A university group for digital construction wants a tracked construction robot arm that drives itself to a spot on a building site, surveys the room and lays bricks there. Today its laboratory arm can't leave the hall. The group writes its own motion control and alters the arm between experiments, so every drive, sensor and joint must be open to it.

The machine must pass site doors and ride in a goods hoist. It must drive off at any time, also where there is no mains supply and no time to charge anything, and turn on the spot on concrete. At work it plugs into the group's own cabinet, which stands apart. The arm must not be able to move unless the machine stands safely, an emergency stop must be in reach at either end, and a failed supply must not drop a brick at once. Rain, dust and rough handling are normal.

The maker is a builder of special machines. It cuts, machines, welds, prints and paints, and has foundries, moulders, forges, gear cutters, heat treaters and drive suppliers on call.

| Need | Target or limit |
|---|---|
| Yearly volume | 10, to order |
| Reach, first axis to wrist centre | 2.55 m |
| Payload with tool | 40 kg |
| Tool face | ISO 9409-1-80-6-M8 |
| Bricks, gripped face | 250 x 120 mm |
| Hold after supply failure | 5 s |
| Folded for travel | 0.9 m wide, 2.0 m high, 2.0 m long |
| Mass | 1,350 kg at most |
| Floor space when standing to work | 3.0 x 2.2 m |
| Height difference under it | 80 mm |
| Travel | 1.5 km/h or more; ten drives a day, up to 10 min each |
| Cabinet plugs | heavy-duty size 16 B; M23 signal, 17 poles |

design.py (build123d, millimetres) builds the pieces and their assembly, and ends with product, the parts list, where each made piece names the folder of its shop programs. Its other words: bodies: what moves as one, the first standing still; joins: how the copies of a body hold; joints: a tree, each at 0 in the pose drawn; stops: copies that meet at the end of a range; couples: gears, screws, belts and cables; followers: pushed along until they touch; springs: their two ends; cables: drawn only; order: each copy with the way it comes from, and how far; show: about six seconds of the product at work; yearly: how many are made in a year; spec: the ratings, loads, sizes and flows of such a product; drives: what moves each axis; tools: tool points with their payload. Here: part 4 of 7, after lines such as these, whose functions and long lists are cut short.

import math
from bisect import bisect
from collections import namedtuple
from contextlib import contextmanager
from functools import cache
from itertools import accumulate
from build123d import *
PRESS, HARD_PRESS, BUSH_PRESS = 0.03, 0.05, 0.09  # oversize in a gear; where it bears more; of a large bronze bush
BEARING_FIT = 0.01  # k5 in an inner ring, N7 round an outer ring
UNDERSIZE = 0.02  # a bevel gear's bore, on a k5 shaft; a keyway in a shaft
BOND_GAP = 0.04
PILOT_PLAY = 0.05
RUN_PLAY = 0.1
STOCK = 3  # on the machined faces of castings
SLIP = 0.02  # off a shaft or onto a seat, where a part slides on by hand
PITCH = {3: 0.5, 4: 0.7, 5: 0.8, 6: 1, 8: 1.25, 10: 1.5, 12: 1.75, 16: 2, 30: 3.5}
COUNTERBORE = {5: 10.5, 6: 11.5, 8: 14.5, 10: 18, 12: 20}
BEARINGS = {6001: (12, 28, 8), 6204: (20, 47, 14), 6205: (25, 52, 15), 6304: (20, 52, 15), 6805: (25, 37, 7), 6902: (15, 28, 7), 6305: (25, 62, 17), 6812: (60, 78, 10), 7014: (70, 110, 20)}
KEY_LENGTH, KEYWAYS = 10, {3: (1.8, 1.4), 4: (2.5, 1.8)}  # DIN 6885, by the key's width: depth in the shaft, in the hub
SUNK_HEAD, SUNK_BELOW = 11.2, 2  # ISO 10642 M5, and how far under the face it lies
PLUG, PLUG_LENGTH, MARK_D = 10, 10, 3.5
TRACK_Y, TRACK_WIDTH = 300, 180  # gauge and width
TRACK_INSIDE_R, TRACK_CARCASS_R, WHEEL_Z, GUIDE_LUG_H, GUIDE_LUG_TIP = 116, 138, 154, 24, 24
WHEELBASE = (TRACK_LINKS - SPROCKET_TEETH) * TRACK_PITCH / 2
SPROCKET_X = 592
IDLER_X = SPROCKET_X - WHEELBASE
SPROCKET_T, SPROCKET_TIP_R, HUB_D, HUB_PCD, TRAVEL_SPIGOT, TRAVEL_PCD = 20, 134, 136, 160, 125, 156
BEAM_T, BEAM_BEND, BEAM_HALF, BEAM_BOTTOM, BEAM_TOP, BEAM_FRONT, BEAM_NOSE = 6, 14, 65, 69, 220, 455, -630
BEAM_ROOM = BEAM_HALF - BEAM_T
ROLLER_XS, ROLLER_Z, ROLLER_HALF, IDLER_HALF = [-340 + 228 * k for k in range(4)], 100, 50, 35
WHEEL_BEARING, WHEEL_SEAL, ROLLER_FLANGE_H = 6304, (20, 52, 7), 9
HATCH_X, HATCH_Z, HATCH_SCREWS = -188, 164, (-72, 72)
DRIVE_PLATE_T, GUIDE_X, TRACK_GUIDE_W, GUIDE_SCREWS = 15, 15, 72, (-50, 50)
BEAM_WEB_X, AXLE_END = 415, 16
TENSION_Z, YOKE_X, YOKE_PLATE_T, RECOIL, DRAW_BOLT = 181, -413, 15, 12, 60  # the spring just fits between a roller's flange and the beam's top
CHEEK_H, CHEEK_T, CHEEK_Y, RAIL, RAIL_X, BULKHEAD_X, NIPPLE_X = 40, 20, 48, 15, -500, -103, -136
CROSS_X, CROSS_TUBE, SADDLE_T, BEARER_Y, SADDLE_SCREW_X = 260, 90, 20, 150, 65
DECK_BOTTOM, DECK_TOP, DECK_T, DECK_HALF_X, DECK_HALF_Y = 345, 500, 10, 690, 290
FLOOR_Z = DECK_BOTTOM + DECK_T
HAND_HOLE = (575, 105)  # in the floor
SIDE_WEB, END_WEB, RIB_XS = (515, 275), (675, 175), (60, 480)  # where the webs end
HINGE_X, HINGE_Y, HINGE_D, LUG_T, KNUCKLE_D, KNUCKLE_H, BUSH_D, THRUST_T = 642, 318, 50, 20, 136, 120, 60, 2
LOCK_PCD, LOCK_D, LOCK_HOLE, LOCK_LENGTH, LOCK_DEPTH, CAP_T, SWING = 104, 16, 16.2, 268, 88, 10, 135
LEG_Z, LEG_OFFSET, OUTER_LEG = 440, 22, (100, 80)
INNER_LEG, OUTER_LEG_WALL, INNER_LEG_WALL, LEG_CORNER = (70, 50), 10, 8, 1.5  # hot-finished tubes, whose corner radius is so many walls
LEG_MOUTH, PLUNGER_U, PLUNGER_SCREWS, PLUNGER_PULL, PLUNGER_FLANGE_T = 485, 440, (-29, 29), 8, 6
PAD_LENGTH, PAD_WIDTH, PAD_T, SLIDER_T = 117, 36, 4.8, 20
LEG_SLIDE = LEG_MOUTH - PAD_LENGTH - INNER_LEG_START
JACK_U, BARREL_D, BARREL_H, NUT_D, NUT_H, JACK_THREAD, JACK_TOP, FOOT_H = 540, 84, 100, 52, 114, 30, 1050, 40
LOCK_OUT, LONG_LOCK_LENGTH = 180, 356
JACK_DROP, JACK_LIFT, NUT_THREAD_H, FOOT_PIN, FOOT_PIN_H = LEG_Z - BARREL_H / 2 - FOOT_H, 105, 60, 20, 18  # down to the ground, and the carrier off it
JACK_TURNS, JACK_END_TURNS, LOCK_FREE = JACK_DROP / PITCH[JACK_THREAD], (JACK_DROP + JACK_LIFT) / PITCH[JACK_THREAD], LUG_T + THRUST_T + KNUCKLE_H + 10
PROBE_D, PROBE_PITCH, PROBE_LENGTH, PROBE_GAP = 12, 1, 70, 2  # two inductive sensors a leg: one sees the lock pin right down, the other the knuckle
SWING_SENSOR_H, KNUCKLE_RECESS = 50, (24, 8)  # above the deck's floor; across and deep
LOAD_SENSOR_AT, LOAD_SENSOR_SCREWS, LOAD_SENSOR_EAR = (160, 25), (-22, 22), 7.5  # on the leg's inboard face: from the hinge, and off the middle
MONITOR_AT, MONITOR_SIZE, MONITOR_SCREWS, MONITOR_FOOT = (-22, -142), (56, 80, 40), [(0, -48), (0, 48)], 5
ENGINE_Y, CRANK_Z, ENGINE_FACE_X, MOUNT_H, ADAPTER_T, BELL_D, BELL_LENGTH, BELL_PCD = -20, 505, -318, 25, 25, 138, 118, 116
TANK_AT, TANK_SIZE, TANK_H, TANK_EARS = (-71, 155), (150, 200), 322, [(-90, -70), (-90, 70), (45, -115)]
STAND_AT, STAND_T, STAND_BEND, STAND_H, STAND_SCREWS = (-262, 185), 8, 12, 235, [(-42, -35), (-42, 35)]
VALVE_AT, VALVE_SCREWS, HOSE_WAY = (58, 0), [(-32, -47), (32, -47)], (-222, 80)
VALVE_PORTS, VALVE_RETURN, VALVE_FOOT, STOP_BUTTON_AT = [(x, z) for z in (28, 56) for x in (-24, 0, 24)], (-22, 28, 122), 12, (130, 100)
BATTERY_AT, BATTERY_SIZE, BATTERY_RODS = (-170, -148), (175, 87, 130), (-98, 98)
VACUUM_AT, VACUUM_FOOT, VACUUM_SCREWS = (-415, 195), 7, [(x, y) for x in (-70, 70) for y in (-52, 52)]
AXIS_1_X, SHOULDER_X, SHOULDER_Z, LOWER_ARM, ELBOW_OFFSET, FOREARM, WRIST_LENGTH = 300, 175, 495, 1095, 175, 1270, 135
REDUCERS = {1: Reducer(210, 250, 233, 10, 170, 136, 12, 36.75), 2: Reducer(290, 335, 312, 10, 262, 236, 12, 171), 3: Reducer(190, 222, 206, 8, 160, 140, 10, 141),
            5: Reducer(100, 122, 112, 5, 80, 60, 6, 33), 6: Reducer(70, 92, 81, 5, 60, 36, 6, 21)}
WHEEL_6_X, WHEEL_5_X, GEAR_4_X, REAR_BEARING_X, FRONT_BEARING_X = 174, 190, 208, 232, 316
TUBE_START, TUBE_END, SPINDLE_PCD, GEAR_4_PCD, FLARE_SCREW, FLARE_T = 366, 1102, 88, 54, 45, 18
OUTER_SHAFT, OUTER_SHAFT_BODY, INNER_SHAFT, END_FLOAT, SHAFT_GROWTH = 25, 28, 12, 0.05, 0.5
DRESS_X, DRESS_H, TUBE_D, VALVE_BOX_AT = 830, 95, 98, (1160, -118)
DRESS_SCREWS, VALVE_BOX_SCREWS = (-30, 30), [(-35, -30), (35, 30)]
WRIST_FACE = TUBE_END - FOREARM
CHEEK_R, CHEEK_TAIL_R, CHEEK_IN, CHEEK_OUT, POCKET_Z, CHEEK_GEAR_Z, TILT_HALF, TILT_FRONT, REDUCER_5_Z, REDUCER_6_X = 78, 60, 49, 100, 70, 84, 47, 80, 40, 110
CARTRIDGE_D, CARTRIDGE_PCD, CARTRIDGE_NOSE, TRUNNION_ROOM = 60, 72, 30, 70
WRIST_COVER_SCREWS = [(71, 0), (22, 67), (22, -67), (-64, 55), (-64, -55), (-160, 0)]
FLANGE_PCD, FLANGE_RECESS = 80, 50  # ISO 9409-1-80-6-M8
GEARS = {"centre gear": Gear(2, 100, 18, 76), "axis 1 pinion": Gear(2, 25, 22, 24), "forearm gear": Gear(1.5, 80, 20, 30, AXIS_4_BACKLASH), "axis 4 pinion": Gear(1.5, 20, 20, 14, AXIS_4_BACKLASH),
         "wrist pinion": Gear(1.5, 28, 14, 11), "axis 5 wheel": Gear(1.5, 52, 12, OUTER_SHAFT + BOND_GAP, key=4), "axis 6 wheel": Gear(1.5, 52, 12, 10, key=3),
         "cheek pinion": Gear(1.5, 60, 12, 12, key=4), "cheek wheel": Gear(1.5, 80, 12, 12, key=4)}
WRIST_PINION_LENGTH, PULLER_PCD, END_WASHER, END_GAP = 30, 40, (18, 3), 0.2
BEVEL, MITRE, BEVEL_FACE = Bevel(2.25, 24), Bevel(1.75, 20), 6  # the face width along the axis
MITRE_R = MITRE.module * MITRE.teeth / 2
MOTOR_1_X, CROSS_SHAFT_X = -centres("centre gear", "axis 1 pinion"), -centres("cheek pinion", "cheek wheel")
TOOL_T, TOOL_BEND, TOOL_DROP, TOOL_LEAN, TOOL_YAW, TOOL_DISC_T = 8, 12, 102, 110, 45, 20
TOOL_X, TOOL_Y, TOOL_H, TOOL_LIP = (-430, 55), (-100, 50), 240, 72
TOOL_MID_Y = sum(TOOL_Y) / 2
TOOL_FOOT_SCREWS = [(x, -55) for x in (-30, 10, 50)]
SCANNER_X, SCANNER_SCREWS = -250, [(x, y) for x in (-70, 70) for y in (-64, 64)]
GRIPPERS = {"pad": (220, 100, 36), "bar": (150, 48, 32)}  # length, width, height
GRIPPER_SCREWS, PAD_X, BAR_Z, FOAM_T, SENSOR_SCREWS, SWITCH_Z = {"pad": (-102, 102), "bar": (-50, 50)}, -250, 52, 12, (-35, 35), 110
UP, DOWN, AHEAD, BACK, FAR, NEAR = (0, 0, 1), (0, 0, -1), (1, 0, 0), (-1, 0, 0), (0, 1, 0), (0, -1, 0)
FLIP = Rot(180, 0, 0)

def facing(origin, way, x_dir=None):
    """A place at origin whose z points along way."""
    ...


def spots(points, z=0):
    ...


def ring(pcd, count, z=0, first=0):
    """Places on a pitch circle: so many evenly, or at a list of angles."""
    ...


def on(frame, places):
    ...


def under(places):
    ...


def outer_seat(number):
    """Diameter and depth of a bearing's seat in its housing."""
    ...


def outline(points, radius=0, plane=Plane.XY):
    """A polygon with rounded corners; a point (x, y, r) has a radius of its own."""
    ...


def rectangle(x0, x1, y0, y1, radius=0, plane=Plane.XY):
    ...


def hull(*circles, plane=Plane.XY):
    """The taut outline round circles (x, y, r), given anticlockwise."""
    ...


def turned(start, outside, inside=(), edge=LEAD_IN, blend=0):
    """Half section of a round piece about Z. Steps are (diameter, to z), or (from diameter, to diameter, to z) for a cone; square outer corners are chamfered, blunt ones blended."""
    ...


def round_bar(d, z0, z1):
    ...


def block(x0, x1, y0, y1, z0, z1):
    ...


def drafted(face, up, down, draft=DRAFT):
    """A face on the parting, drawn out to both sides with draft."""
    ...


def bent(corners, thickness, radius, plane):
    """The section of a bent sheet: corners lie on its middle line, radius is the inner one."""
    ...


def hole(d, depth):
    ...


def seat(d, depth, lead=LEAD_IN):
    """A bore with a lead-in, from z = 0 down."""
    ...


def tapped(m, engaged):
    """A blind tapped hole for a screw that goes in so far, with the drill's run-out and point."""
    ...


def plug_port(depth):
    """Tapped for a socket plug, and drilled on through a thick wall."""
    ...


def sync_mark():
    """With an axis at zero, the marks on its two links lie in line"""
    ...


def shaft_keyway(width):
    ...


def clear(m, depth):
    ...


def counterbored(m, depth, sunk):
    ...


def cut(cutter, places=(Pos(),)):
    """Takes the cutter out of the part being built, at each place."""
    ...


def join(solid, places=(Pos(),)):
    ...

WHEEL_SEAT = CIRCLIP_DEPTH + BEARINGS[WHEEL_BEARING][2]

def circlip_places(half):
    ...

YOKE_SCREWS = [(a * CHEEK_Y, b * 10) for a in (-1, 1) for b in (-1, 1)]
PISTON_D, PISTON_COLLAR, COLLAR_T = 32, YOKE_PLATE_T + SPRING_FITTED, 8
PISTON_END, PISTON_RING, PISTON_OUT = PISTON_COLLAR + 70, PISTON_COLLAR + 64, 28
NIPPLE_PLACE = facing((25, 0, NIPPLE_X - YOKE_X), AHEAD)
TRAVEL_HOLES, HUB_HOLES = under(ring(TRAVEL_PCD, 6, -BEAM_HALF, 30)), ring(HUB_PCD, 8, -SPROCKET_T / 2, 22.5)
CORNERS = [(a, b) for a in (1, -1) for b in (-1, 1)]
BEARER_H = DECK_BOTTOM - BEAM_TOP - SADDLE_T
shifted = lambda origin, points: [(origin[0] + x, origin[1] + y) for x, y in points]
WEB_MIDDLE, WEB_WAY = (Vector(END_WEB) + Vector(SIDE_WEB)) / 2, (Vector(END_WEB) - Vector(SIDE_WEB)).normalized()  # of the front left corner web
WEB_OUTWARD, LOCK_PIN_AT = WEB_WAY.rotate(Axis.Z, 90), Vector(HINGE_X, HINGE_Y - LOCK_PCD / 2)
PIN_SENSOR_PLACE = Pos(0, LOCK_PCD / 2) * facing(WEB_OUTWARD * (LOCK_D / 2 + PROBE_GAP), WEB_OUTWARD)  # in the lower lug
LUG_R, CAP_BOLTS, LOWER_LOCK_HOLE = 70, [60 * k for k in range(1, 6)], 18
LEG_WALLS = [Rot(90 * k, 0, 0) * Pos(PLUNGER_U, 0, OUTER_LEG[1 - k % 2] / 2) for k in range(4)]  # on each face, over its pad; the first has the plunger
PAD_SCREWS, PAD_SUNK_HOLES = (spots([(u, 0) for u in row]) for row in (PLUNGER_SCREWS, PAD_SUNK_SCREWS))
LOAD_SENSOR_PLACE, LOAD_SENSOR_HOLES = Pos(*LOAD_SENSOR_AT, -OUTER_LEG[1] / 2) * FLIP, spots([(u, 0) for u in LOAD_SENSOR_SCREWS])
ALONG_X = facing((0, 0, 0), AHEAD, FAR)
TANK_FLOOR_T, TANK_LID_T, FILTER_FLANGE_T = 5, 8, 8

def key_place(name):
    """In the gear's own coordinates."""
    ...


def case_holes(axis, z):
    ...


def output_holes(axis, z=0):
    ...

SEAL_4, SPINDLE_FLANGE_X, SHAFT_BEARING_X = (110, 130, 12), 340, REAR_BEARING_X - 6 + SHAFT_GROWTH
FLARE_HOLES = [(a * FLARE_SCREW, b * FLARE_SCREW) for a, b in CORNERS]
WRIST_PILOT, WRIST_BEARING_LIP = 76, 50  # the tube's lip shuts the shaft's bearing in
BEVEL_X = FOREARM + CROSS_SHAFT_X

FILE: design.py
OUTER_SHAFT_END, SHAFT_BUSH, THRUST_COLLAR_T = BEVEL_X - CARTRIDGE_NOSE, (18, 20), 8

SHAFT_BEARING_END, WHEEL_6_END = SHAFT_BEARING_X + BEARINGS[6805][2], WHEEL_6_X + GEARS["axis 6 wheel"].width


def make_outer_shaft():
    """The bearing in the wrist locates it, between its front shoulder and the bevel pinion."""
    journal = OUTER_SHAFT + BEARING_FIT
    with BuildPart() as part:
        revolve(turned(WHEEL_5_X, [(journal, SHAFT_BEARING_END), (OUTER_SHAFT_BODY, TUBE_END - 4), (journal, OUTER_SHAFT_END)],
                       [(SHAFT_BUSH[0], WHEEL_5_X + SHAFT_BUSH[1]), (16, OUTER_SHAFT_END - SHAFT_BUSH[1]), (SHAFT_BUSH[0], OUTER_SHAFT_END)]), Axis.Z)
        cut(shaft_keyway(GEARS["axis 5 wheel"].key), [Pos(0, 0, WHEEL_5_X) * key_place("axis 5 wheel")])
    return part.part


def make_wheel_spacer():
    with BuildPart() as part:
        revolve(turned(WHEEL_5_X + GEARS["axis 5 wheel"].width, [(29, SHAFT_BEARING_X)], [(OUTER_SHAFT + RUN_PLAY, SHAFT_BEARING_X)], edge=0.3), Axis.Z)
    return part.part


def make_inner_shaft():
    """It is located at the wrist, where the mitre gear's hub and the thrust collar lie on either side of the front bush. Its rear end is free to move along."""
    gear = GEARS["axis 6 wheel"]
    with BuildPart() as part:
        revolve(turned(WHEEL_6_X + END_GAP, [(gear.bore - SLIP, WHEEL_6_END), (INNER_SHAFT + BEARING_FIT, BEVEL_X - MITRE_R + BEVEL_FACE)], edge=0.3), Axis.Z)
        cut(shaft_keyway(gear.key), [Pos(0, 0, WHEEL_6_X) * key_place("axis 6 wheel")])
        cut(tapped(4, 7), [Pos(0, 0, WHEEL_6_X + END_GAP) * FLIP])
    return part.part


def make_thrust_collar():
    with BuildPart() as part:
        revolve(turned(-THRUST_COLLAR_T, [(15.5, 0)], [(INNER_SHAFT - UNDERSIZE, 0)], edge=0.3), Axis.Z)
    return part.part


def make_shaft_bush():
    with BuildPart() as part:
        revolve(turned(-SHAFT_BUSH[1], [(SHAFT_BUSH[0] + HARD_PRESS, 0)], [(INNER_SHAFT + RUN_PLAY, 0)], edge=0.3), Axis.Z)
    return part.part


def make_steady_bush():
    """Halves the inner shaft's span, which would whirl at full speed"""
    with BuildPart() as part:
        revolve(turned(-10, [(15.7, 10)], [(INNER_SHAFT + BOND_GAP, 10)], edge=0.3), Axis.Z)
    return part.part


# ================================================================ wrist: x toward the tool at 0 degrees, z along axis 5
CHEEKS = (Pos(), FLIP)
CARTRIDGE_PLACES = {"axis 5": Pos(CROSS_SHAFT_X, 0), "axis 6": FLIP * Pos(CROSS_SHAFT_X, 0), "trunnion": FLIP}
WRIST_REAR, PINION_WAY = facing((WRIST_FACE, 0, 0), BACK, FAR), 59
WRIST_PORTS, TILT_PORT = [facing((CROSS_SHAFT_X, side * 38, 0), (0, side, 0)) for side in (-1, 1)], facing((-58, 0, 0), BACK)  # for grease
FLOOR_GAP, FLOOR_GAP_PLACE = 36, Pos(-REDUCERS[5].flange / 2 - 1, 0)  # opens the wall where the floors of reducer 5 and its cartridge meet


def cheek_outline(z, grow=0):
    return hull((0, 0, CHEEK_R + grow), (CROSS_SHAFT_X, 0, CHEEK_TAIL_R + grow), plane=Plane.XY.offset(z))


def screw_boss(z, grow=0):
    """On the front of each cheek and its cover."""
    return hull((CHEEK_R - 10, 0, 14 + grow), (CHEEK_R, 0, 7 + grow), plane=Plane.XY.offset(z))


@cache
def wrist_casting():
    reach, root = CHEEK_OUT + STOCK + 2, WRIST_FACE + 28
    fork = outline([(-170, -reach), (90, -reach), (90, -CHEEK_IN), (root - 4, -CHEEK_IN), (root - 4, CHEEK_IN), (90, CHEEK_IN), (90, reach), (-170, reach)], 3, Plane.XZ)
    with BuildPart() as outside:
        extrude(cheek_outline(0), reach + 2, both=True)
        extrude(screw_boss(0), reach + 2, both=True)
        add(drafted(fork, 85, 85, 1.2), mode=Mode.INTERSECT)
        add(round_bar(76, -60, 60).moved(Pos(CROSS_SHAFT_X, 0)))
        revolve(outline([(WRIST_FACE - 9, 0), (WRIST_FACE - 7, 42), (WRIST_FACE - STOCK, 46), (WRIST_FACE - 2, 75), (root - 2, 75), (root, 37), (CROSS_SHAFT_X, 37), (CROSS_SHAFT_X, 0)]), Axis.X)
    with BuildPart() as core:
        with BuildSketch(Plane.XY.offset(CHEEK_GEAR_Z - 4)) as gears:
            Circle(64)
            with Locations((CROSS_SHAFT_X, 0)):
                Circle(49.5)
            fillet([v for v in gears.vertices() if abs(v.Y) > 1], 12)
        pocket = Solid.extrude(gears.sketch.face(), (0, 0, 50))
        join(pocket, CHEEKS)
        join(Solid.extrude(cheek_outline(CHEEK_OUT + STOCK, 8), (0, 0, 30)), CHEEKS)  # the prints form the cheeks' faces
        add(round_bar(52, -90, 90).moved(Pos(CROSS_SHAFT_X, 0)))
        join(round_bar(50, 0, 110), [facing((CROSS_SHAFT_X, 0, 0), BACK)])
    return outside.part, core.part


def make_wrist_housing():
    outside, core = wrist_casting()
    floor = Pos(0, 0, POCKET_Z)
    with BuildPart() as part:
        add(outside)
        add(core, mode=Mode.SUBTRACT)
        add(block(WRIST_FACE - 4, 100, -100, 100, -CHEEK_OUT, CHEEK_OUT), mode=Mode.INTERSECT)
        cut(Solid.revolve(turned(0, [(170, 10)], [(WRIST_PILOT - PILOT_PLAY, 10)], edge=0), 360, Axis.Z), [WRIST_REAR])
        cut(seat(*outer_seat(6305)), [WRIST_REAR * Pos(0, 0, 4)])
        cut(hole(PINION_WAY, CROSS_SHAFT_X - WRIST_FACE - 12), [WRIST_REAR])
        cut(tapped(10, 17), on(WRIST_REAR, spots(FLARE_HOLES)))
        cut(round_bar(REDUCERS[5].flange + 2, POCKET_Z, 90))
        cut(seat(REDUCERS[5].spigot, 26), [floor])
        cut(tapped(5, 8), case_holes(5, POCKET_Z))
        cut(round_bar(FLOOR_GAP, POCKET_Z, 90), [FLOOR_GAP_PLACE])
        for place in CARTRIDGE_PLACES.values():
            cut(round_bar(86, POCKET_Z, 90), [place])
            cut(seat(CARTRIDGE_D, 54 if place.position.X else 26), [place * floor])
            cut(tapped(5, 8), on(place, ring(CARTRIDGE_PCD, 3, POCKET_Z)))
        cut(tapped(5, 10), [cheek * p for cheek in CHEEKS for p in spots(WRIST_COVER_SCREWS, CHEEK_OUT)])
        cut(hole(PLUG, 14), WRIST_PORTS)
        cut(sync_mark(), [facing((0, CHEEK_R, CHEEK_IN + 8), FAR)])
    return part.part


WRIST_COVER_SEATS, WRIST_COVER_ROOMS = spots(WRIST_COVER_SCREWS, 6), [(Pos(), 116, 13), (Pos(CROSS_SHAFT_X, 0), 88, 5)]  # over each gear: across, deep


@cache
def wrist_cover_casting():
    with BuildPart() as outside:
        loft([cheek_outline(-STOCK, 0.3), cheek_outline(5, -0.5), cheek_outline(10, -7)], ruled=True)
        loft([screw_boss(-STOCK, 0.3), screw_boss(6, -0.5)], ruled=True)
        revolve(outline([(0, 4), (CHEEK_R - 3, 4), (CHEEK_R - 11, 19, 14), (0, 23)], plane=Plane.XZ), Axis.Z)
    return outside.part


def make_wrist_cover():
    with BuildPart() as part:
        add(wrist_cover_casting())
        split(bisect_by=Plane.XY, keep=Keep.TOP)
        for place, across_gear, depth in WRIST_COVER_ROOMS:
            cut(round_bar(across_gear, 0, depth), [place])
        cut(round_bar(COUNTERBORE[5], 0, 20), WRIST_COVER_SEATS)
        cut(clear(5, 6), WRIST_COVER_SEATS)
    return part.part


CARTRIDGE_TOP = POCKET_Z + 8


def make_cartridge():
    """Shims under its flange, and behind the wrist's bearing, set the mesh of the bevel gears"""
    outside, width = outer_seat(6902)
    with BuildPart() as part:
        revolve(turned(CARTRIDGE_NOSE, [(CARTRIDGE_D - 0.02, POCKET_Z), (84, CARTRIDGE_TOP)], [(outside, CARTRIDGE_NOSE + width), (24, CARTRIDGE_TOP - width), (outside, CARTRIDGE_TOP)]), Axis.Z)
        cut(clear(5, 8), ring(CARTRIDGE_PCD, 3, CARTRIDGE_TOP))
    return part.part


def make_cross_shaft():
    (bore, _, width), gear = BEARINGS[6902], GEARS["cheek wheel"]
    end = CHEEK_GEAR_Z + gear.width - END_GAP
    with BuildPart() as part:
        revolve(turned(MITRE_R - BEVEL_FACE, [(INNER_SHAFT + BEARING_FIT, CARTRIDGE_NOSE), (bore + BEARING_FIT, CARTRIDGE_NOSE + width), (18, CARTRIDGE_TOP - width), (bore + BEARING_FIT, CHEEK_GEAR_Z), (gear.bore - SLIP, end)], edge=0.3), Axis.Z)
        cut(shaft_keyway(gear.key), [Pos(0, 0, CHEEK_GEAR_Z) * key_place("cheek wheel")])
        cut(tapped(4, 7), [Pos(0, 0, end)])
    return part.part


TILT_NOSE = facing((TILT_FRONT, 0, 0), AHEAD, DOWN)
AXIS_6_MARK = 20  # from the nose's face: behind the holes for reducer 6's screws


@cache
def tilt_casting():
    half = TILT_HALF + STOCK
    with BuildPart() as outside:
        revolve(turned(-half, [(113, 116, 0), (116, 113, half)], edge=0), Axis.Z)
        join(round_bar(92, 0, TILT_FRONT + 10), [facing((0, 0, 0), AHEAD)])
        add(drafted(rectangle(-70, TILT_FRONT + STOCK + 1, -70, 70), half, half), mode=Mode.INTERSECT)
    with BuildPart() as core:
        revolve(turned(-half - 30, [(62, 64, -half), (64, -CARTRIDGE_NOSE - 1), (40, 18)], edge=0), Axis.Z)
        join(Solid.revolve(turned(0, [(34, TILT_FRONT - 28), (64, TILT_FRONT + 35)], edge=0), 360, Axis.Z), [facing((0, 0, 0), AHEAD)])
    return outside.part, core.part


def make_tilt_housing():
    with BuildPart() as part:
        add(tilt_casting()[0])
        add(block(-70, TILT_FRONT, -70, 70, -TILT_HALF, TILT_HALF), mode=Mode.INTERSECT)
        cut(seat(REDUCERS[5].output + PILOT_PLAY, TILT_HALF - REDUCER_5_Z), [Pos(0, 0, TILT_HALF)])
        cut(tapped(6, 10), output_holes(5, REDUCER_5_Z))
        cut(seat(*outer_seat(6812)), [FLIP * Pos(0, 0, TILT_HALF)])
        cut(round_bar(TRUNNION_ROOM, -TILT_HALF, 2 - CARTRIDGE_NOSE))
        cut(round_bar(46, -TILT_HALF, 21))
        cut(seat(REDUCERS[6].spigot, 31), [TILT_NOSE])
        cut(hole(40, TILT_FRONT - 8), [TILT_NOSE])
        cut(tapped(5, 10), on(TILT_NOSE, case_holes(6, 0)))
        cut(plug_port(37), [TILT_PORT])
        cut(sync_mark(), [facing((x, y, z), FAR) for x, y, z in ((0, 57, TILT_HALF - 12), (TILT_FRONT - AXIS_6_MARK, 46, 0))])
    return part.part


FLANGE_T, FLANGE_DOWEL = WRIST_LENGTH - REDUCER_6_X, [30]


def make_tool_flange():
    """ISO 9409-1-80-6-M8; z = 0 is the tool's face."""
    with BuildPart() as part:
        revolve(turned(-FLANGE_T - 4, [(68, -19), (100, 0)], [(REDUCERS[6].output + PILOT_PLAY, -FLANGE_T), (0, -6), (FLANGE_RECESS, 0)]), Axis.Z)
        cut(counterbored(6, FLANGE_T - 6, 7), output_holes(6, -6))
        cut(hole(8, 19), ring(FLANGE_PCD, 6))
        cut(hole(8, 19), ring(FLANGE_PCD, FLANGE_DOWEL))
        cut(sync_mark(), [facing((0, 50, -12), FAR)])
    return part.part


# ================================================================ tool
FOOT_PLANE = Pos(0, -TOOL_DROP) * Rot(-TOOL_LEAN, 0, 0)  # the bracket's foot, on the flange
ON_FOOT = Rot(0, 0, TOOL_YAW)


def make_tool_bracket():
    half, lean = TOOL_T / 2, math.radians(TOOL_LEAN)
    corner = (half * math.tan(lean / 2) - TOOL_DROP, half)
    toe = (corner[0] - 66 * math.cos(lean), corner[1] + 66 * math.sin(lean))
    tangent = (TOOL_BEND + TOOL_T) * math.tan(lean / 2) - TOOL_DROP
    with BuildPart() as part:
        extrude(bent([(70, half), corner, toe], TOOL_T, TOOL_BEND, Plane.YZ.offset(-70)), 150)
        with BuildSketch():
            add(hull((0, 0, 59), (-45, tangent + 16, 5), (65, tangent + 16, 5)))
            add(rectangle(-50, 70, -TOOL_DROP - 10, tangent + 16))
        extrude(amount=90, mode=Mode.INTERSECT)
        cut(hole(FLANGE_RECESS + 0.4, TOOL_T), [Pos(0, 0, TOOL_T)])
        cut(clear(8, TOOL_T), ring(FLANGE_PCD, 6, TOOL_T))
        cut(hole(8.2, TOOL_T), ring(FLANGE_PCD, FLANGE_DOWEL, TOOL_T))
        cut(hole(8, TOOL_T), on(FOOT_PLANE, spots(TOOL_FOOT_SCREWS, TOOL_T)))
    return part.part


def make_tool_disc():
    with BuildPart() as part:
        revolve(turned(-5, [(FLANGE_RECESS - PILOT_PLAY, TOOL_T), (118, TOOL_T + TOOL_DISC_T)], edge=1), Axis.Z)
        cut(counterbored(8, TOOL_DISC_T, 9), ring(FLANGE_PCD, 6, TOOL_T + TOOL_DISC_T))
    return part.part


GRIPPER_PLACES = {"pad": facing((PAD_X, TOOL_MID_Y, -TOOL_T), DOWN, AHEAD), "bar": facing((TOOL_X[0], TOOL_MID_Y, BAR_Z), BACK, FAR)}
SCANNER_PLACE = Pos(SCANNER_X, TOOL_MID_Y)
SENSOR_PLACE = facing((TOOL_X[0] + 48, TOOL_MID_Y, TOOL_H), UP, FAR)
SWITCH_PLACE = facing((TOOL_X[0] + TOOL_T, TOOL_Y[0] + 20, SWITCH_Z), AHEAD, UP)
SWITCH_SCREWS, SWITCH_PORTS = (-26, 26), (-10, 10)


def make_tool_plate():
    half = TOOL_T / 2
    end, top = TOOL_X[0] + half, TOOL_H - half
    with BuildPart() as part:
        extrude(bent([(TOOL_X[1], -half), (end, -half), (end, top), (TOOL_X[0] + TOOL_LIP, top)], TOOL_T, TOOL_BEND, Plane.XZ.offset(-TOOL_Y[1])), TOOL_Y[1] - TOOL_Y[0])
        cut(clear(8, TOOL_T), on(ON_FOOT.inverse(), spots(TOOL_FOOT_SCREWS)))
        cut(clear(6, TOOL_T), on(SCANNER_PLACE, spots(SCANNER_SCREWS)))
        cut(clear(6, TOOL_T), on(SENSOR_PLACE, spots([(u, 0) for u in SENSOR_SCREWS])))
        cut(hole(4, TOOL_T), on(SWITCH_PLACE, spots([(u, 0) for u in SWITCH_SCREWS])))
        for kind, place in GRIPPER_PLACES.items():
            cut(clear(6, TOOL_T), on(place, spots([(u, 0) for u in GRIPPER_SCREWS[kind]])))
    return part.part


def gripper_port(kind):
    length, width, height = GRIPPERS[kind]
    return facing((length / 2, {"pad": 25, "bar": 0}[kind], height - 9), AHEAD)


def gripper_rim(kind, inset, z):
    length, width, _ = GRIPPERS[kind]
    return rectangle(inset - length / 2, length / 2 - inset, inset - width / 2, width / 2 - inset, 7 if inset else 4, Plane.XY.offset(z))


def make_gripper(kind):
    height = GRIPPERS[kind][2]
    with BuildPart() as part:
        extrude(gripper_rim(kind, 0, 0), height)
        extrude(gripper_rim(kind, 14, height), -16, mode=Mode.SUBTRACT)
        cut(tapped(6, 8), under(spots([(u, 0) for u in GRIPPER_SCREWS[kind]])))
        cut(hole(10, 16), [gripper_port(kind)])
    return part.part


def make_foam(kind):
    with BuildPart() as part:
        extrude(gripper_rim(kind, 0, 0) - gripper_rim(kind, 14, 0), FOAM_T)
    return part.part


def make_push_fitting():
    with BuildPart() as part:
        revolve(turned(-7, [(10, 0), (14, 18)], [(6, 4), (8, 18)]), Axis.Z)
    return part.part


def scanner_section(grow=0):
    return hull((-16, 80, 54 + grow), (-66, 40, 4), (66, 40, 4), (60, 124, 10), plane=Plane.YZ)


SCANNER_WINDOW = (-62, 28, -75, 0, 48, 140)


def make_scanner_case():
    with BuildPart() as part:
        extrude(scanner_section(), 95, both=True)
        fillet(part.faces().filter_by(Axis.X).edges(), 3)
        cut(block(*SCANNER_WINDOW))
    return part.part


def make_scanner_window():
    with BuildPart() as part:
        extrude(scanner_section(-3), 95, both=True)
        add(block(*SCANNER_WINDOW), mode=Mode.INTERSECT)
    return part.part


def make_scanner_base():
    with BuildPart() as part:
        extrude(rectangle(-92, 92, -72, 72, 6), 36)
        cut(hole(6, 10), under(spots(SCANNER_SCREWS)))
        join(round_bar(16, 0, 14), [facing((92, y, 20), AHEAD) for y in (-40, -15)])
        join(round_bar(10, 0, 4), [facing((x, side * 72, 16), (0, side, 0)) for x in (-37, 37) for side in (-1, 1)])  # the heads of its own screws
    return part.part


def make_line_scanner():
    with BuildPart() as part:
        extrude(rectangle(-72, 72, -23, 23, 3), 30)
        cut(block(-50, 50, -15, 15, 29, 30))
        cut(hole(6, 10), under(spots([(u, 0) for u in SENSOR_SCREWS])))
    return part.part


def make_vacuum_switch():
    with BuildPart() as part:
        extrude(rectangle(-32, 32, -8, 8, 3), 4)
        add(block(-20, 20, -8, 8, 4, 22))
        join(round_bar(12, 20, 21.5), [facing((0, 0, 14), BACK)])
        join(round_bar(8, 22, 26), spots([(u, 0) for u in SWITCH_PORTS]))
        cut(clear(4, 4), spots([(u, 0) for u in SWITCH_SCREWS], 4))
    return part.part


# Valve box on the forearm: y up from axis 4.
DRESS_CLAMP_SCREWS = (-60, 60)


def make_dress_saddle():
    with BuildPart() as part:
        with BuildSketch():
            add(outline([(-70, 1), (70, 1), (70, 30), (42, DRESS_H), (-42, DRESS_H), (-70, 30)]))
            Circle(TUBE_D / 2, mode=Mode.SUBTRACT)
        extrude(amount=10, both=True)
        cut(tapped(8, 14), [facing((u, 1, 0), NEAR) for u in DRESS_CLAMP_SCREWS])
        cut(tapped(8, 12), [facing((u, DRESS_H, 0), FAR) for u in DRESS_SCREWS])
    return part.part


def make_dress_strap():
    with BuildPart() as part:
        with BuildSketch():
            Circle(TUBE_D / 2 + 10)
            add(rectangle(-70, 70, -35, 0, 3))
            add(rectangle(-80, 80, -1, 80), mode=Mode.SUBTRACT)
            Circle(TUBE_D / 2, mode=Mode.SUBTRACT)
        extrude(amount=10, both=True)
        cut(clear(8, 34), [facing((u, -35, 0), NEAR) for u in DRESS_CLAMP_SCREWS])
    return part.part


def make_dress_plate():
    """x along the forearm, y away from the lower arm."""
    x, z = VALVE_BOX_AT
    with BuildPart() as part:
        extrude(outline([(760, -45), (1080, -45), (1100, 62), (x + 58, 62), (x + 58, 172), (1060, 172), (960, 45), (760, 45)], 8), TOOL_T)
        cut(clear(8, TOOL_T), spots([(DRESS_X, v) for v in DRESS_SCREWS], TOOL_T))
        cut(clear(6, TOOL_T), spots(shifted((x, -z), VALVE_BOX_SCREWS), TOOL_T))
    return part.part


def make_valve_box():
    with BuildPart() as part:
        extrude(rectangle(-54, 54, -50, 50, 6), 58)
        extrude(rectangle(-55, 55, -51, 51, 6, Plane.XY.offset(58)), 30)
        chamfer(part.edges().group_by(Axis.Z)[-1], 4)
        join(round_bar(20, 54, 76), [facing((0, y, z), BACK) for y, z in ((-25, 30), (20, 62))])
        join(round_bar(14, 50, 62), [facing((x, 0, 22), NEAR) for x in (-35, -10)])
        join(round_bar(18, 88, 94), [Pos(0, -20)])
        cut(hole(6, 12), under(spots(VALVE_BOX_SCREWS)))
    return part.part


# ================================================================ assembly
# Each copy is entered once, with its body and its step of the order.
# Screws go in with thread locker, those of the reducers in grade 12.9. Flange sealant shuts the gear chambers and the covers
PLACES, BODIES, JOINS, JOINTS, COUPLES, STOPS, SPRINGS, DRIVES, FOLLOWERS, STEPS = {}, {"carrier": []}, [], [], [], [], [], [], [], [[]]


def point(frame, x=0, y=0, z=0):
    return [round(v, 4) for v in (frame * Pos(x, y, z)).position]


def way(frame, direction=UP):
    return [round(v, 6) for v in (frame * Pos(*direction)).position - frame.position]


def place(piece, body, *places):
    """Enters copies of a piece and gives their names."""
    copies = PLACES.setdefault(piece, [])
    names = [f"{piece}-{len(copies) + k + 1}" for k in range(len(places))]
    copies += places
    BODIES.setdefault(body, []).extend(names)
    return names


def put(names, direction, travel=300):
    STEPS[-1].append({"put": names, "from": list(direction), "travel": travel})
    return names


def fit(piece, body, frame, direction=UP, travel=300, to=(), how="press"):
    """One copy, brought in along a direction of its own frame, and joined to others."""
    name, = put(place(piece, body, frame), way(frame, direction), travel)
    JOINS.extend([name, other, how] for other in ([to] if isinstance(to, str) else to))
    return name


def weld(piece, body, frame, direction, to, travel=300):
    return fit(piece, body, frame, direction, travel, to, "weld")


def screws(m, length, body, places, kind="Screw", travel=None):
    return put(place(f"{kind} M{m}x{length}", body, *places), way(places[0]), travel or length + 40)


def sleeved_screws(m, length, body, places):
    """In a printed cover the screws clamp steel sleeves."""
    put(place(f"Compression sleeve {m}", body, *places), way(places[0]), 80)
    screws(m, length, body, [p * up(1) for p in places], travel=80)


def screws_singly(m, length, body, places, kind="Screw"):
    for at in places:
        screws(m, length, body, [at], kind, length + 8)


def screw_round_corner(m, length, body, at, sideways, kind="Screw"):
    """Under an overhang: it comes in from the side, then down its hole."""
    STEPS[-1].append({"put": place(f"{kind} M{m}x{length}", body, at), "path": [[(length + 2) * v for v in way(at)], [150 * v for v in sideways]]})


def unit(parts, direction, travel=300):
    """The parts of one bought unit, (piece, body, place) each, in one step."""
    return put([place(*part)[0] for part in parts], direction, travel)


def bearing(number, frame, direction, shaft, housing, travel=150):
    """shaft, housing: (body, copy) that each ring is pressed to; the copy may come later."""
    rings = unit([(f"Bearing {number} inner", shaft[0], frame), (f"Bearing {number} outer", housing[0], frame)], way(frame, direction), travel)
    JOINS.extend([name, host[1], "press"] for name, host in zip(rings, (shaft, housing)) if host[1])
    return rings


@contextmanager
def aside(name, direction, travel=400):
    """What is built inside goes on as a group."""
    STEPS.append([])
    yield
    steps = STEPS.pop()
    steps[0] = {"put": steps[0]["put"]}
    STEPS[-1] += [{"group": name, "steps": steps}, {"put": [f"@{name}"], "from": list(direction), "travel": travel}]


def joint(name, parent, frame, kind="hinge", direction=UP, **more):
    JOINTS.append({"name": name, "type": kind, "on": parent, "moves": more.pop("moves", name), "at": point(frame), "axis": way(frame, direction), **more})


def stop(name, value, a, b):
    STOPS.append({"joint": name, "at": value, "between": [a, b]})


def couple(follows, drive, ratio, a, b, **more):
    COUPLES.append({"follows": follows, "drive": drive, "ratio": ratio, "between": [a, b], **more})


def meshed(pinion, wheel, pinion_frame, wheel_frame):
    """The pinion's frame, turned so that its teeth lie in the wheel's gaps."""
    bearing_to = lambda a, b: math.degrees(math.atan2(*reversed(point(a.inverse() * b)[:2])))
    sense = Vector(way(pinion_frame)).dot(Vector(way(wheel_frame)))
    teeth = sense * bearing_to(wheel_frame, pinion_frame) * GEARS[wheel].teeth / 360 + 0.5
    return pinion_frame * Rot(0, 0, bearing_to(pinion_frame, wheel_frame) + teeth * 360 / GEARS[pinion].teeth)


def mitred(gear, apex, one, other):
    """The frames of a mitre pair on two axes from their apex, a tooth of the second in a gap of the first."""
    return apex * facing((0, 0, 0), one, other), apex * facing((0, 0, 0), other, one) * Rot(0, 0, 180 / gear.teeth)


def keyed(name, body, frame, direction, shaft):
    """A gear that slides on over its key. A washer and a screw in the shaft's end hold it; on the hollow shaft, retaining compound."""
    gear, end = GEARS[name], frame * (up(GEARS[name].width) if direction == UP else FLIP)
    fit(f"Key {gear.key}x{KEY_LENGTH}", body, frame * key_place(name) * Pos(-SLIP / 2, 0), AHEAD, 5, shaft)
    if name == "axis 5 wheel":
        return fit(name.capitalize(), body, frame, direction, to=shaft, how="glue")
    wheel = fit(name.capitalize(), body, frame, direction)
    fit("End washer", body, end, travel=60)
    screws(4, 10, body, [end * up(END_WASHER[1])])
    return wheel


def plugs(body, places):
    """Each a little under its round face."""
    for at in places:
        fit("Grease plug", body, at * up(-0.5), travel=20)


def ratio(wheel, pinion):
    return GEARS[wheel].teeth / GEARS[pinion].teeth


up = lambda z: Pos(0, 0, z)
SIDES = {"right": -1, "left": 1}


# ---------------------------------------------------------------- undercarriage
def on_track(side, x, z, out=0):
    """z outward, y up."""
    return facing((x, side * (TRACK_Y + out), z), (0, side, 0), (-side, 0, 0))


def build_frame():
    inner, outer = [], []
    for name, side in SIDES.items():
        with aside(f"{name} beam", (0, side, 0)):
            halves = {-1: fit("Right beam half", "carrier", Pos(0, side * TRACK_Y))}
            halves[1] = weld("Left beam half", "carrier", Pos(0, side * TRACK_Y), FAR, halves[-1])
            for plate, x in (("Bulkhead", BULKHEAD_X), ("Beam web", BEAM_WEB_X)):
                weld(plate, "carrier", facing((x, side * TRACK_Y, TENSION_Z), AHEAD, FAR), NEAR, list(halves.values()))
            for a, b in CORNERS:
                weld("Rail", "carrier", Pos(RAIL_X, side * TRACK_Y + a * (BEAM_ROOM - RAIL / 2), WHEEL_Z + b * (CHEEK_H + RAIL + 0.6) / 2), BACK, halves[a])
            weld("Drive plate", "carrier", facing((SPROCKET_X, side * (TRACK_Y - BEAM_HALF) + DRIVE_PLATE_T * (side < 0), WHEEL_Z), NEAR, AHEAD), (0, 0, side), halves[-side])
            weld("Guide tab", "carrier", on_track(side, GUIDE_X, BEAM_TOP, TRACK_GUIDE_W / 2), FAR, halves[side])
        inner.append(halves[-side])
        outer.append(halves[side])
    for x in (-CROSS_X, CROSS_X):
        tube = weld("Cross tube", "carrier", facing((x, 0, BEAM_TOP - CROSS_TUBE / 2), FAR, AHEAD), NEAR, inner)
        weld("Saddle", "carrier", Pos(x, 0, BEAM_TOP), UP, [tube, *inner, *outer])


def build_wheel(name, piece, axle_body, frame, half):
    """A roller or an idler on its axle."""
    wheel = fit(piece, name, frame)
    axle = fit(f"{piece} axle", axle_body, frame)
    for end, groove in zip(CHEEKS, circlip_places(half)):
        bearing(WHEEL_BEARING, frame * end * up(half - WHEEL_SEAT), UP, (axle_body, axle), (name, wheel))
        fit("Circlip", name, frame * groove, UP, 80, wheel, "snap")
        fit("Wheel seal", name, frame * end * up(half) * FLIP, DOWN, 80, wheel)
    joint(name, axle_body, frame, direction=(0, 0, way(frame)[1]))
    return wheel, axle


def build_tensioner(name, side):
    yoke, ram, rod = f"{name} yoke", f"{name} tension piston", facing((YOKE_X, side * TRACK_Y, TENSION_Z), AHEAD, FAR)
    plate_at, barrel_at = rod * Pos(0, WHEEL_Z - TENSION_Z), rod * Rot(0, 0, 90 - 90 * side)
    joint(ram, "carrier", rod, "slide", range=[0, PISTON_OUT], holds_by="load")  # grease is pumped in behind it
    joint(yoke, ram, rod, "slide", range=[0, RECOIL])
    with aside(f"{name} tensioner", BACK, 600):
        piston = fit("Tension piston", ram, rod)
        STEPS[-1].append({"put": place("Piston ring", ram, rod * up(PISTON_RING)), "in_place": "opened"})
        spring = fit("Recoil spring", ram, rod * up(YOKE_PLATE_T), DOWN)
        plate = fit("Yoke plate", yoke, plate_at, DOWN)
        washer = fit("Yoke washer", ram, rod * FLIP, travel=60)
        screws(12, DRAW_BOLT, ram, [rod * FLIP * up(3)], "Bolt")
        with aside(f"{name} idler set", BACK):
            wheel, axle = build_wheel(f"{name} idler", "Idler", yoke, on_track(side, IDLER_X, WHEEL_Z), IDLER_HALF)
            for y in (-1, 1):
                fit("Yoke cheek", yoke, facing((IDLER_X, side * TRACK_Y + y * CHEEK_Y, WHEEL_Z), FAR, AHEAD), (0, 0, y), to=axle)
        screws(8, 30, yoke, on(plate_at, spots(YOKE_SCREWS, YOKE_PLATE_T)))
        barrel = fit("Grease cylinder", "carrier", barrel_at)
    screws(12, 25, "carrier", [rod * up(BULKHEAD_X - YOKE_X + DECK_T)], travel=700)
    fit("Grease nipple", "carrier", barrel_at * NIPPLE_PLACE, travel=100)
    stop(ram, PISTON_OUT, piston, barrel)
    stop(yoke, 0, plate, washer)
    stop(yoke, RECOIL, plate, piston)
    SPRINGS.append({"copy": spring, "from": [yoke, point(rod, z=YOKE_PLATE_T)], "to": [ram, point(rod, z=PISTON_COLLAR)]})
    return wheel


def build_track_unit(name, side):
    idler = build_tensioner(name, side)
    hatch = on_track(side, HATCH_X, HATCH_Z, BEAM_HALF)
    fit("Hatch", "carrier", hatch)
    screws(6, 10, "carrier", on(hatch, spots([(x, 0) for x in HATCH_SCREWS], 3)))
    tab = on_track(side, GUIDE_X, BEAM_TOP, TRACK_GUIDE_W / 2)
    fit("Track guide", "carrier", tab, FAR)
    screws(6, 25, "carrier", on(tab, spots([(x, 12) for x in GUIDE_SCREWS], BEAM_T)))
    rollers = [on_track(side, x, ROLLER_Z) for x in ROLLER_XS]
    for k, frame in enumerate(rollers):
        with aside(f"{name} roller {k + 1}", DOWN):
            build_wheel(f"{name} roller {k + 1}", "Roller", "carrier", frame, ROLLER_HALF)
    for end in CHEEKS:
        put(place("Roller washer", "carrier", *[frame * end * up(BEAM_HALF) for frame in rollers]), way(rollers[0] * end), 60)
        screws(12, 25, "carrier", [frame * end * up(BEAM_HALF + 3) for frame in rollers], "Bolt")
    drive, track = on_track(side, SPROCKET_X, WHEEL_Z), f"{name} track"
    motor = unit([("Travel motor", "carrier", drive), ("Travel hub", track, drive)], way(drive))
    screws(10, 30, "carrier", [drive * p * up(DRIVE_PLATE_T) for p in TRAVEL_HOLES], travel=160)
    sprocket = fit("Sprocket", track, drive)
    screws(10, 35, track, [drive * p * up(SPROCKET_T) for p in HUB_HOLES], travel=140)
    belt = place("Track", "carrier", on_track(side, SPROCKET_X - WHEELBASE / 2, WHEEL_Z))
    STEPS[-1].append({"put": belt, "in_place": "wound"})  # an endless track, levered over idler and sprocket with the grease let out
    joint(track, "carrier", drive, direction=(0, 0, side))
    COUPLES.append({"follows": f"{name} idler", "drive": track, "between": [sprocket, idler], "belt": belt[0]})
    DRIVES.append({"joint": track, "by": motor, "rated": 600, "peak": 600, "speed": 250, "brake": True})  # at the relief valve's pressure; 2 km/h


# ---------------------------------------------------------------- deck and legs
def upright(x, y, along):
    """A plate that stands on the deck's floor."""
    return facing((x, y, FLOOR_Z), (along[1], -along[0], 0), (*along, 0))


def corner_web_place(a, b):
    return upright(a * WEB_MIDDLE.X, b * WEB_MIDDLE.Y, (a * WEB_WAY.X, b * WEB_WAY.Y))


def lug_place(a, b, z):
    return facing((a * HINGE_X, b * HINGE_Y, z + LUG_T / 2), (0, 0, a * b), (-a, 0, 0))


def build_deck():
    floor = fit("Deck floor", "carrier", up(DECK_BOTTOM))
    for y in (-BEARER_Y, BEARER_Y):
        weld("Bearer", "carrier", facing((0, y, DECK_BOTTOM - BEARER_H), NEAR, AHEAD), NEAR, floor)
    weld("Battery frame", "carrier", BATTERY, UP, floor)
    webs = [weld("Side web", "carrier", upright(0, b * SIDE_WEB[1], (1, 0)), FAR, floor) for b in (-1, 1)]
    for x in RIB_XS:
        weld("Deck rib", "carrier", upright(x, 0, (0, 1)), FAR, [floor, *webs[:2]])
    webs += [weld("End web", "carrier", upright(a * END_WEB[0], 0, (0, 1)), FAR, floor) for a in (-1, 1)]
    for a, b in CORNERS:
        webs.append(weld("Corner web", "carrier", corner_web_place(a, b), FAR, floor))
        weld("Hinge lug", "carrier", lug_place(a, b, FLOOR_Z), (0, 0, a * b), [floor, webs[-1]])
    top = weld("Deck top", "carrier", up(DECK_TOP - DECK_T), UP, webs)
    for a, b in CORNERS:
        weld("Upper hinge lug", "carrier", lug_place(a, b, DECK_TOP), (0, 0, a * b), top)
    weld("Arm seat", "carrier", ARM, UP, top)


def leg_place(a, b):
    return facing((a * HINGE_X, b * (HINGE_Y + LEG_OFFSET), LEG_Z), (0, b, 0), (-a, 0, 0))


def leg_sensor_places(a, b):
    """Before the lock pin, and before the knuckle."""
    inward = -Vector(a * WEB_OUTWARD.X, b * WEB_OUTWARD.Y)
    return lug_place(a, b, FLOOR_Z) * PIN_SENSOR_PLACE, Pos(a * HINGE_X, b * HINGE_Y, FLOOR_Z + SWING_SENSOR_H) * facing(inward * (KNUCKLE_D / 2 + PROBE_GAP), inward)


def leg_name(a, b):
    return f"{'front' if a > 0 else 'rear'} {'left' if b > 0 else 'right'}"


def all_legs(what, value):
    return {f"{leg_name(*corner)} {what}": value for corner in CORNERS}

def build_leg(a, b):
    name = leg_name(a, b)
    swing, slide, jack, swivel, lock, latch = (f"{name} {what}" for what in ("swing", "slide", "jack", "foot", "lock", "plunger"))
    hinge = Pos(a * HINGE_X, b * HINGE_Y) * Rot(0, 0, -90 * b)  # x inboard
    leg = leg_place(a, b)
    barrel_at, plunger_at = Pos(point(leg, JACK_U)) * up(-BARREL_H / 2), leg * LEG_WALLS[0]
    knuckle_at = hinge * up(FLOOR_Z + LUG_T + THRUST_T) * Rot(0, 0, a * b * SWING / 2)
    with aside(f"{name} leg", (0, b, 0)):
        knuckle = fit("Knuckle" if a == b else "Opposite knuckle", swing, knuckle_at)
        weld("Outer leg", swing, leg, AHEAD, knuckle)
        for end in (knuckle_at * FLIP, knuckle_at * up(KNUCKLE_H)):
            fit("Hinge bush", swing, end, to=knuckle, travel=100)
        with aside(f"{name} inner leg", way(leg, AHEAD), 500):
            tube = fit("Inner leg", slide, leg)
            barrel = weld("Jack barrel", slide, barrel_at, (-a, 0, 0), tube)
            nut = fit("Jack nut", slide, barrel_at, DOWN, to=barrel)
            slider = weld("Leg slider", slide, leg * facing((KNUCKLE_D / 2, 0, 0), AHEAD, FAR), DOWN, tube)
        walls, drawn_out = on(leg, LEG_WALLS), [200 * v for v in way(leg, AHEAD)]
        pads = place("Leg pad", swing, *[wall * up(-OUTER_LEG_WALL) for wall in walls])
        for pad, wall in zip(pads, walls):
            STEPS[-1].append({"put": [pad], "path": [[(PAD_LENGTH + 5) * v for v in way(leg, AHEAD)], [80 * v for v in way(wall)]], "aside": dict.fromkeys((tube, barrel, nut, slider), drawn_out)})
        for wall in walls[1:]:
            screws(5, 12, swing, on(wall * up(-SUNK_BELOW), PAD_SUNK_HOLES), "Sunk screw")
        case, plunger = unit([("Plunger case", swing, plunger_at), ("Plunger", latch, plunger_at)], way(leg), 80)
        screws(5, 20, swing, on(plunger_at * up(PLUNGER_FLANGE_T), PAD_SCREWS))
        fit("Load sensor", swing, leg * LOAD_SENSOR_PLACE, travel=60)
        screws(5, 12, swing, on(leg * LOAD_SENSOR_PLACE * up(LOAD_SENSOR_EAR), LOAD_SENSOR_HOLES))
        spindle = fit("Jack spindle", jack, barrel_at, UP, 200)
        foot = fit("Jack foot", swivel, barrel_at, DOWN, 100)
        fit("Foot washer", jack, barrel_at * up(-FOOT_PIN_H) * FLIP, travel=60)
        screws(10, 20, jack, [barrel_at * up(-FOOT_PIN_H - 2.5) * FLIP])
    cap_at = hinge * up(DECK_TOP + LUG_T)
    with aside(f"{name} hinge pin", UP):
        fit("Hinge pin", "carrier", cap_at)
        fit("Hinge cap", "carrier", cap_at)
        screws(16, 30, "carrier", [cap_at * up(CAP_T)], "Bolt")
    screws(10, 25, "carrier", on(cap_at, ring(LOCK_PCD, CAP_BOLTS, CAP_T)), "Bolt")
    stop_bolt, = screws(10, 30, "carrier", [hinge * Pos(-LOCK_PCD / 2, 0, FLOOR_Z) * FLIP], "Bolt")
    kind, length = ("Long lock pin", LONG_LOCK_LENGTH) if name == "front right" else ("Lock pin", LOCK_LENGTH)
    pin_at = hinge * Pos(LOCK_PCD / 2, 0, FLOOR_Z) * Rot(0, 0, 90)
    with aside(f"{name} lock pin", UP):
        pin = fit(kind, lock, pin_at)
        fit("Dowel 8x80", lock, pin_at * facing((-40, 0, length - 10), AHEAD), to=pin)
    for sensor_at in leg_sensor_places(a, b):  # they come through the hand hole at the front, through the engine bay at the rear
        x, y, _ = point(sensor_at, z=1.5 * PROBE_LENGTH)
        STEPS[-1].append({"put": place("Leg sensor", "carrier", sensor_at), "path": [[PROBE_LENGTH * v for v in way(sensor_at)], [a * HAND_HOLE[0] - x, HAND_HOLE[1] - y, 0], [0, 0, -200 * a]]})
    joint(lock, "carrier", pin_at, "slide", range=[0, LOCK_OUT], comes_out=True)
    joint(swing, "carrier", knuckle_at, direction=(0, 0, -a * b), range=[0, SWING], after={lock: LOCK_FREE})
    joint(latch, swing, plunger_at, "slide", range=[0, PLUNGER_PULL], holds_by=[plunger, case])
    joint(slide, swing, leg, "slide", AHEAD, range=[0, LEG_SLIDE], after={lock: LOCK_FREE, swing: SWING, latch: PLUNGER_PULL})
    joint(jack, slide, barrel_at, "screw", DOWN, pitch=PITCH[JACK_THREAD], range=[0, JACK_END_TURNS * 360], after={lock: LOCK_FREE, swing: SWING})  # past JACK_TURNS the foot stays on the ground and the carrier rises
    joint(swivel, jack, barrel_at)
    for name, value, one, other in [(lock, 0, pin, "Deck floor-1"), (swing, 0, knuckle, stop_bolt), (swing, SWING, knuckle, stop_bolt), (latch, 0, plunger, case), (latch, PLUNGER_PULL, plunger, case),
                                    (slide, 0, slider, knuckle), (slide, LEG_SLIDE, slider, pads[0]), (jack, 0, foot, nut), (jack, JACK_END_TURNS * 360, spindle, nut)]:
        stop(name, value, one, other)


# ---------------------------------------------------------------- power pack
ENGINE = Pos(ENGINE_FACE_X, ENGINE_Y, CRANK_Z)
BELL = ENGINE * ALONG_X * up(ADAPTER_T)
PUMP = BELL * up(BELL_LENGTH)
TANK, STAND, BATTERY, VACUUM, MONITOR = (Pos(*xy, FLOOR_Z) for xy in (TANK_AT, STAND_AT, BATTERY_AT, VACUUM_AT, MONITOR_AT))
TANK_LID = TANK * up(TANK_FLOOR_T + TANK_H)
VALVE = STAND * Pos(*VALVE_AT, STAND_H)
STOP_BUTTONS = [facing((a * (END_WEB[0] + DECK_T / 2), STOP_BUTTON_AT[0], FLOOR_Z + STOP_BUTTON_AT[1]), (a, 0, 0)) for a in (-1, 1)]


def tie_down(m, body, places, length):
    """Threaded rods with dome nuts; places are the nuts' seats."""
    put(place(f"Rod M{m}x{length}", body, *[p * up(m) for p in places]), way(places[0]), length + 20)
    put(place(f"Dome nut M{m}", body, *places), way(places[0]), 40)


def earth(name):
    """A lug under a screw of its own; its seat is scraped bare of paint"""
    body, at = EARTH_POINTS[name]
    fit("Earth lug", body, at, travel=60)
    screws(6, 10, body, [at * up(1)])
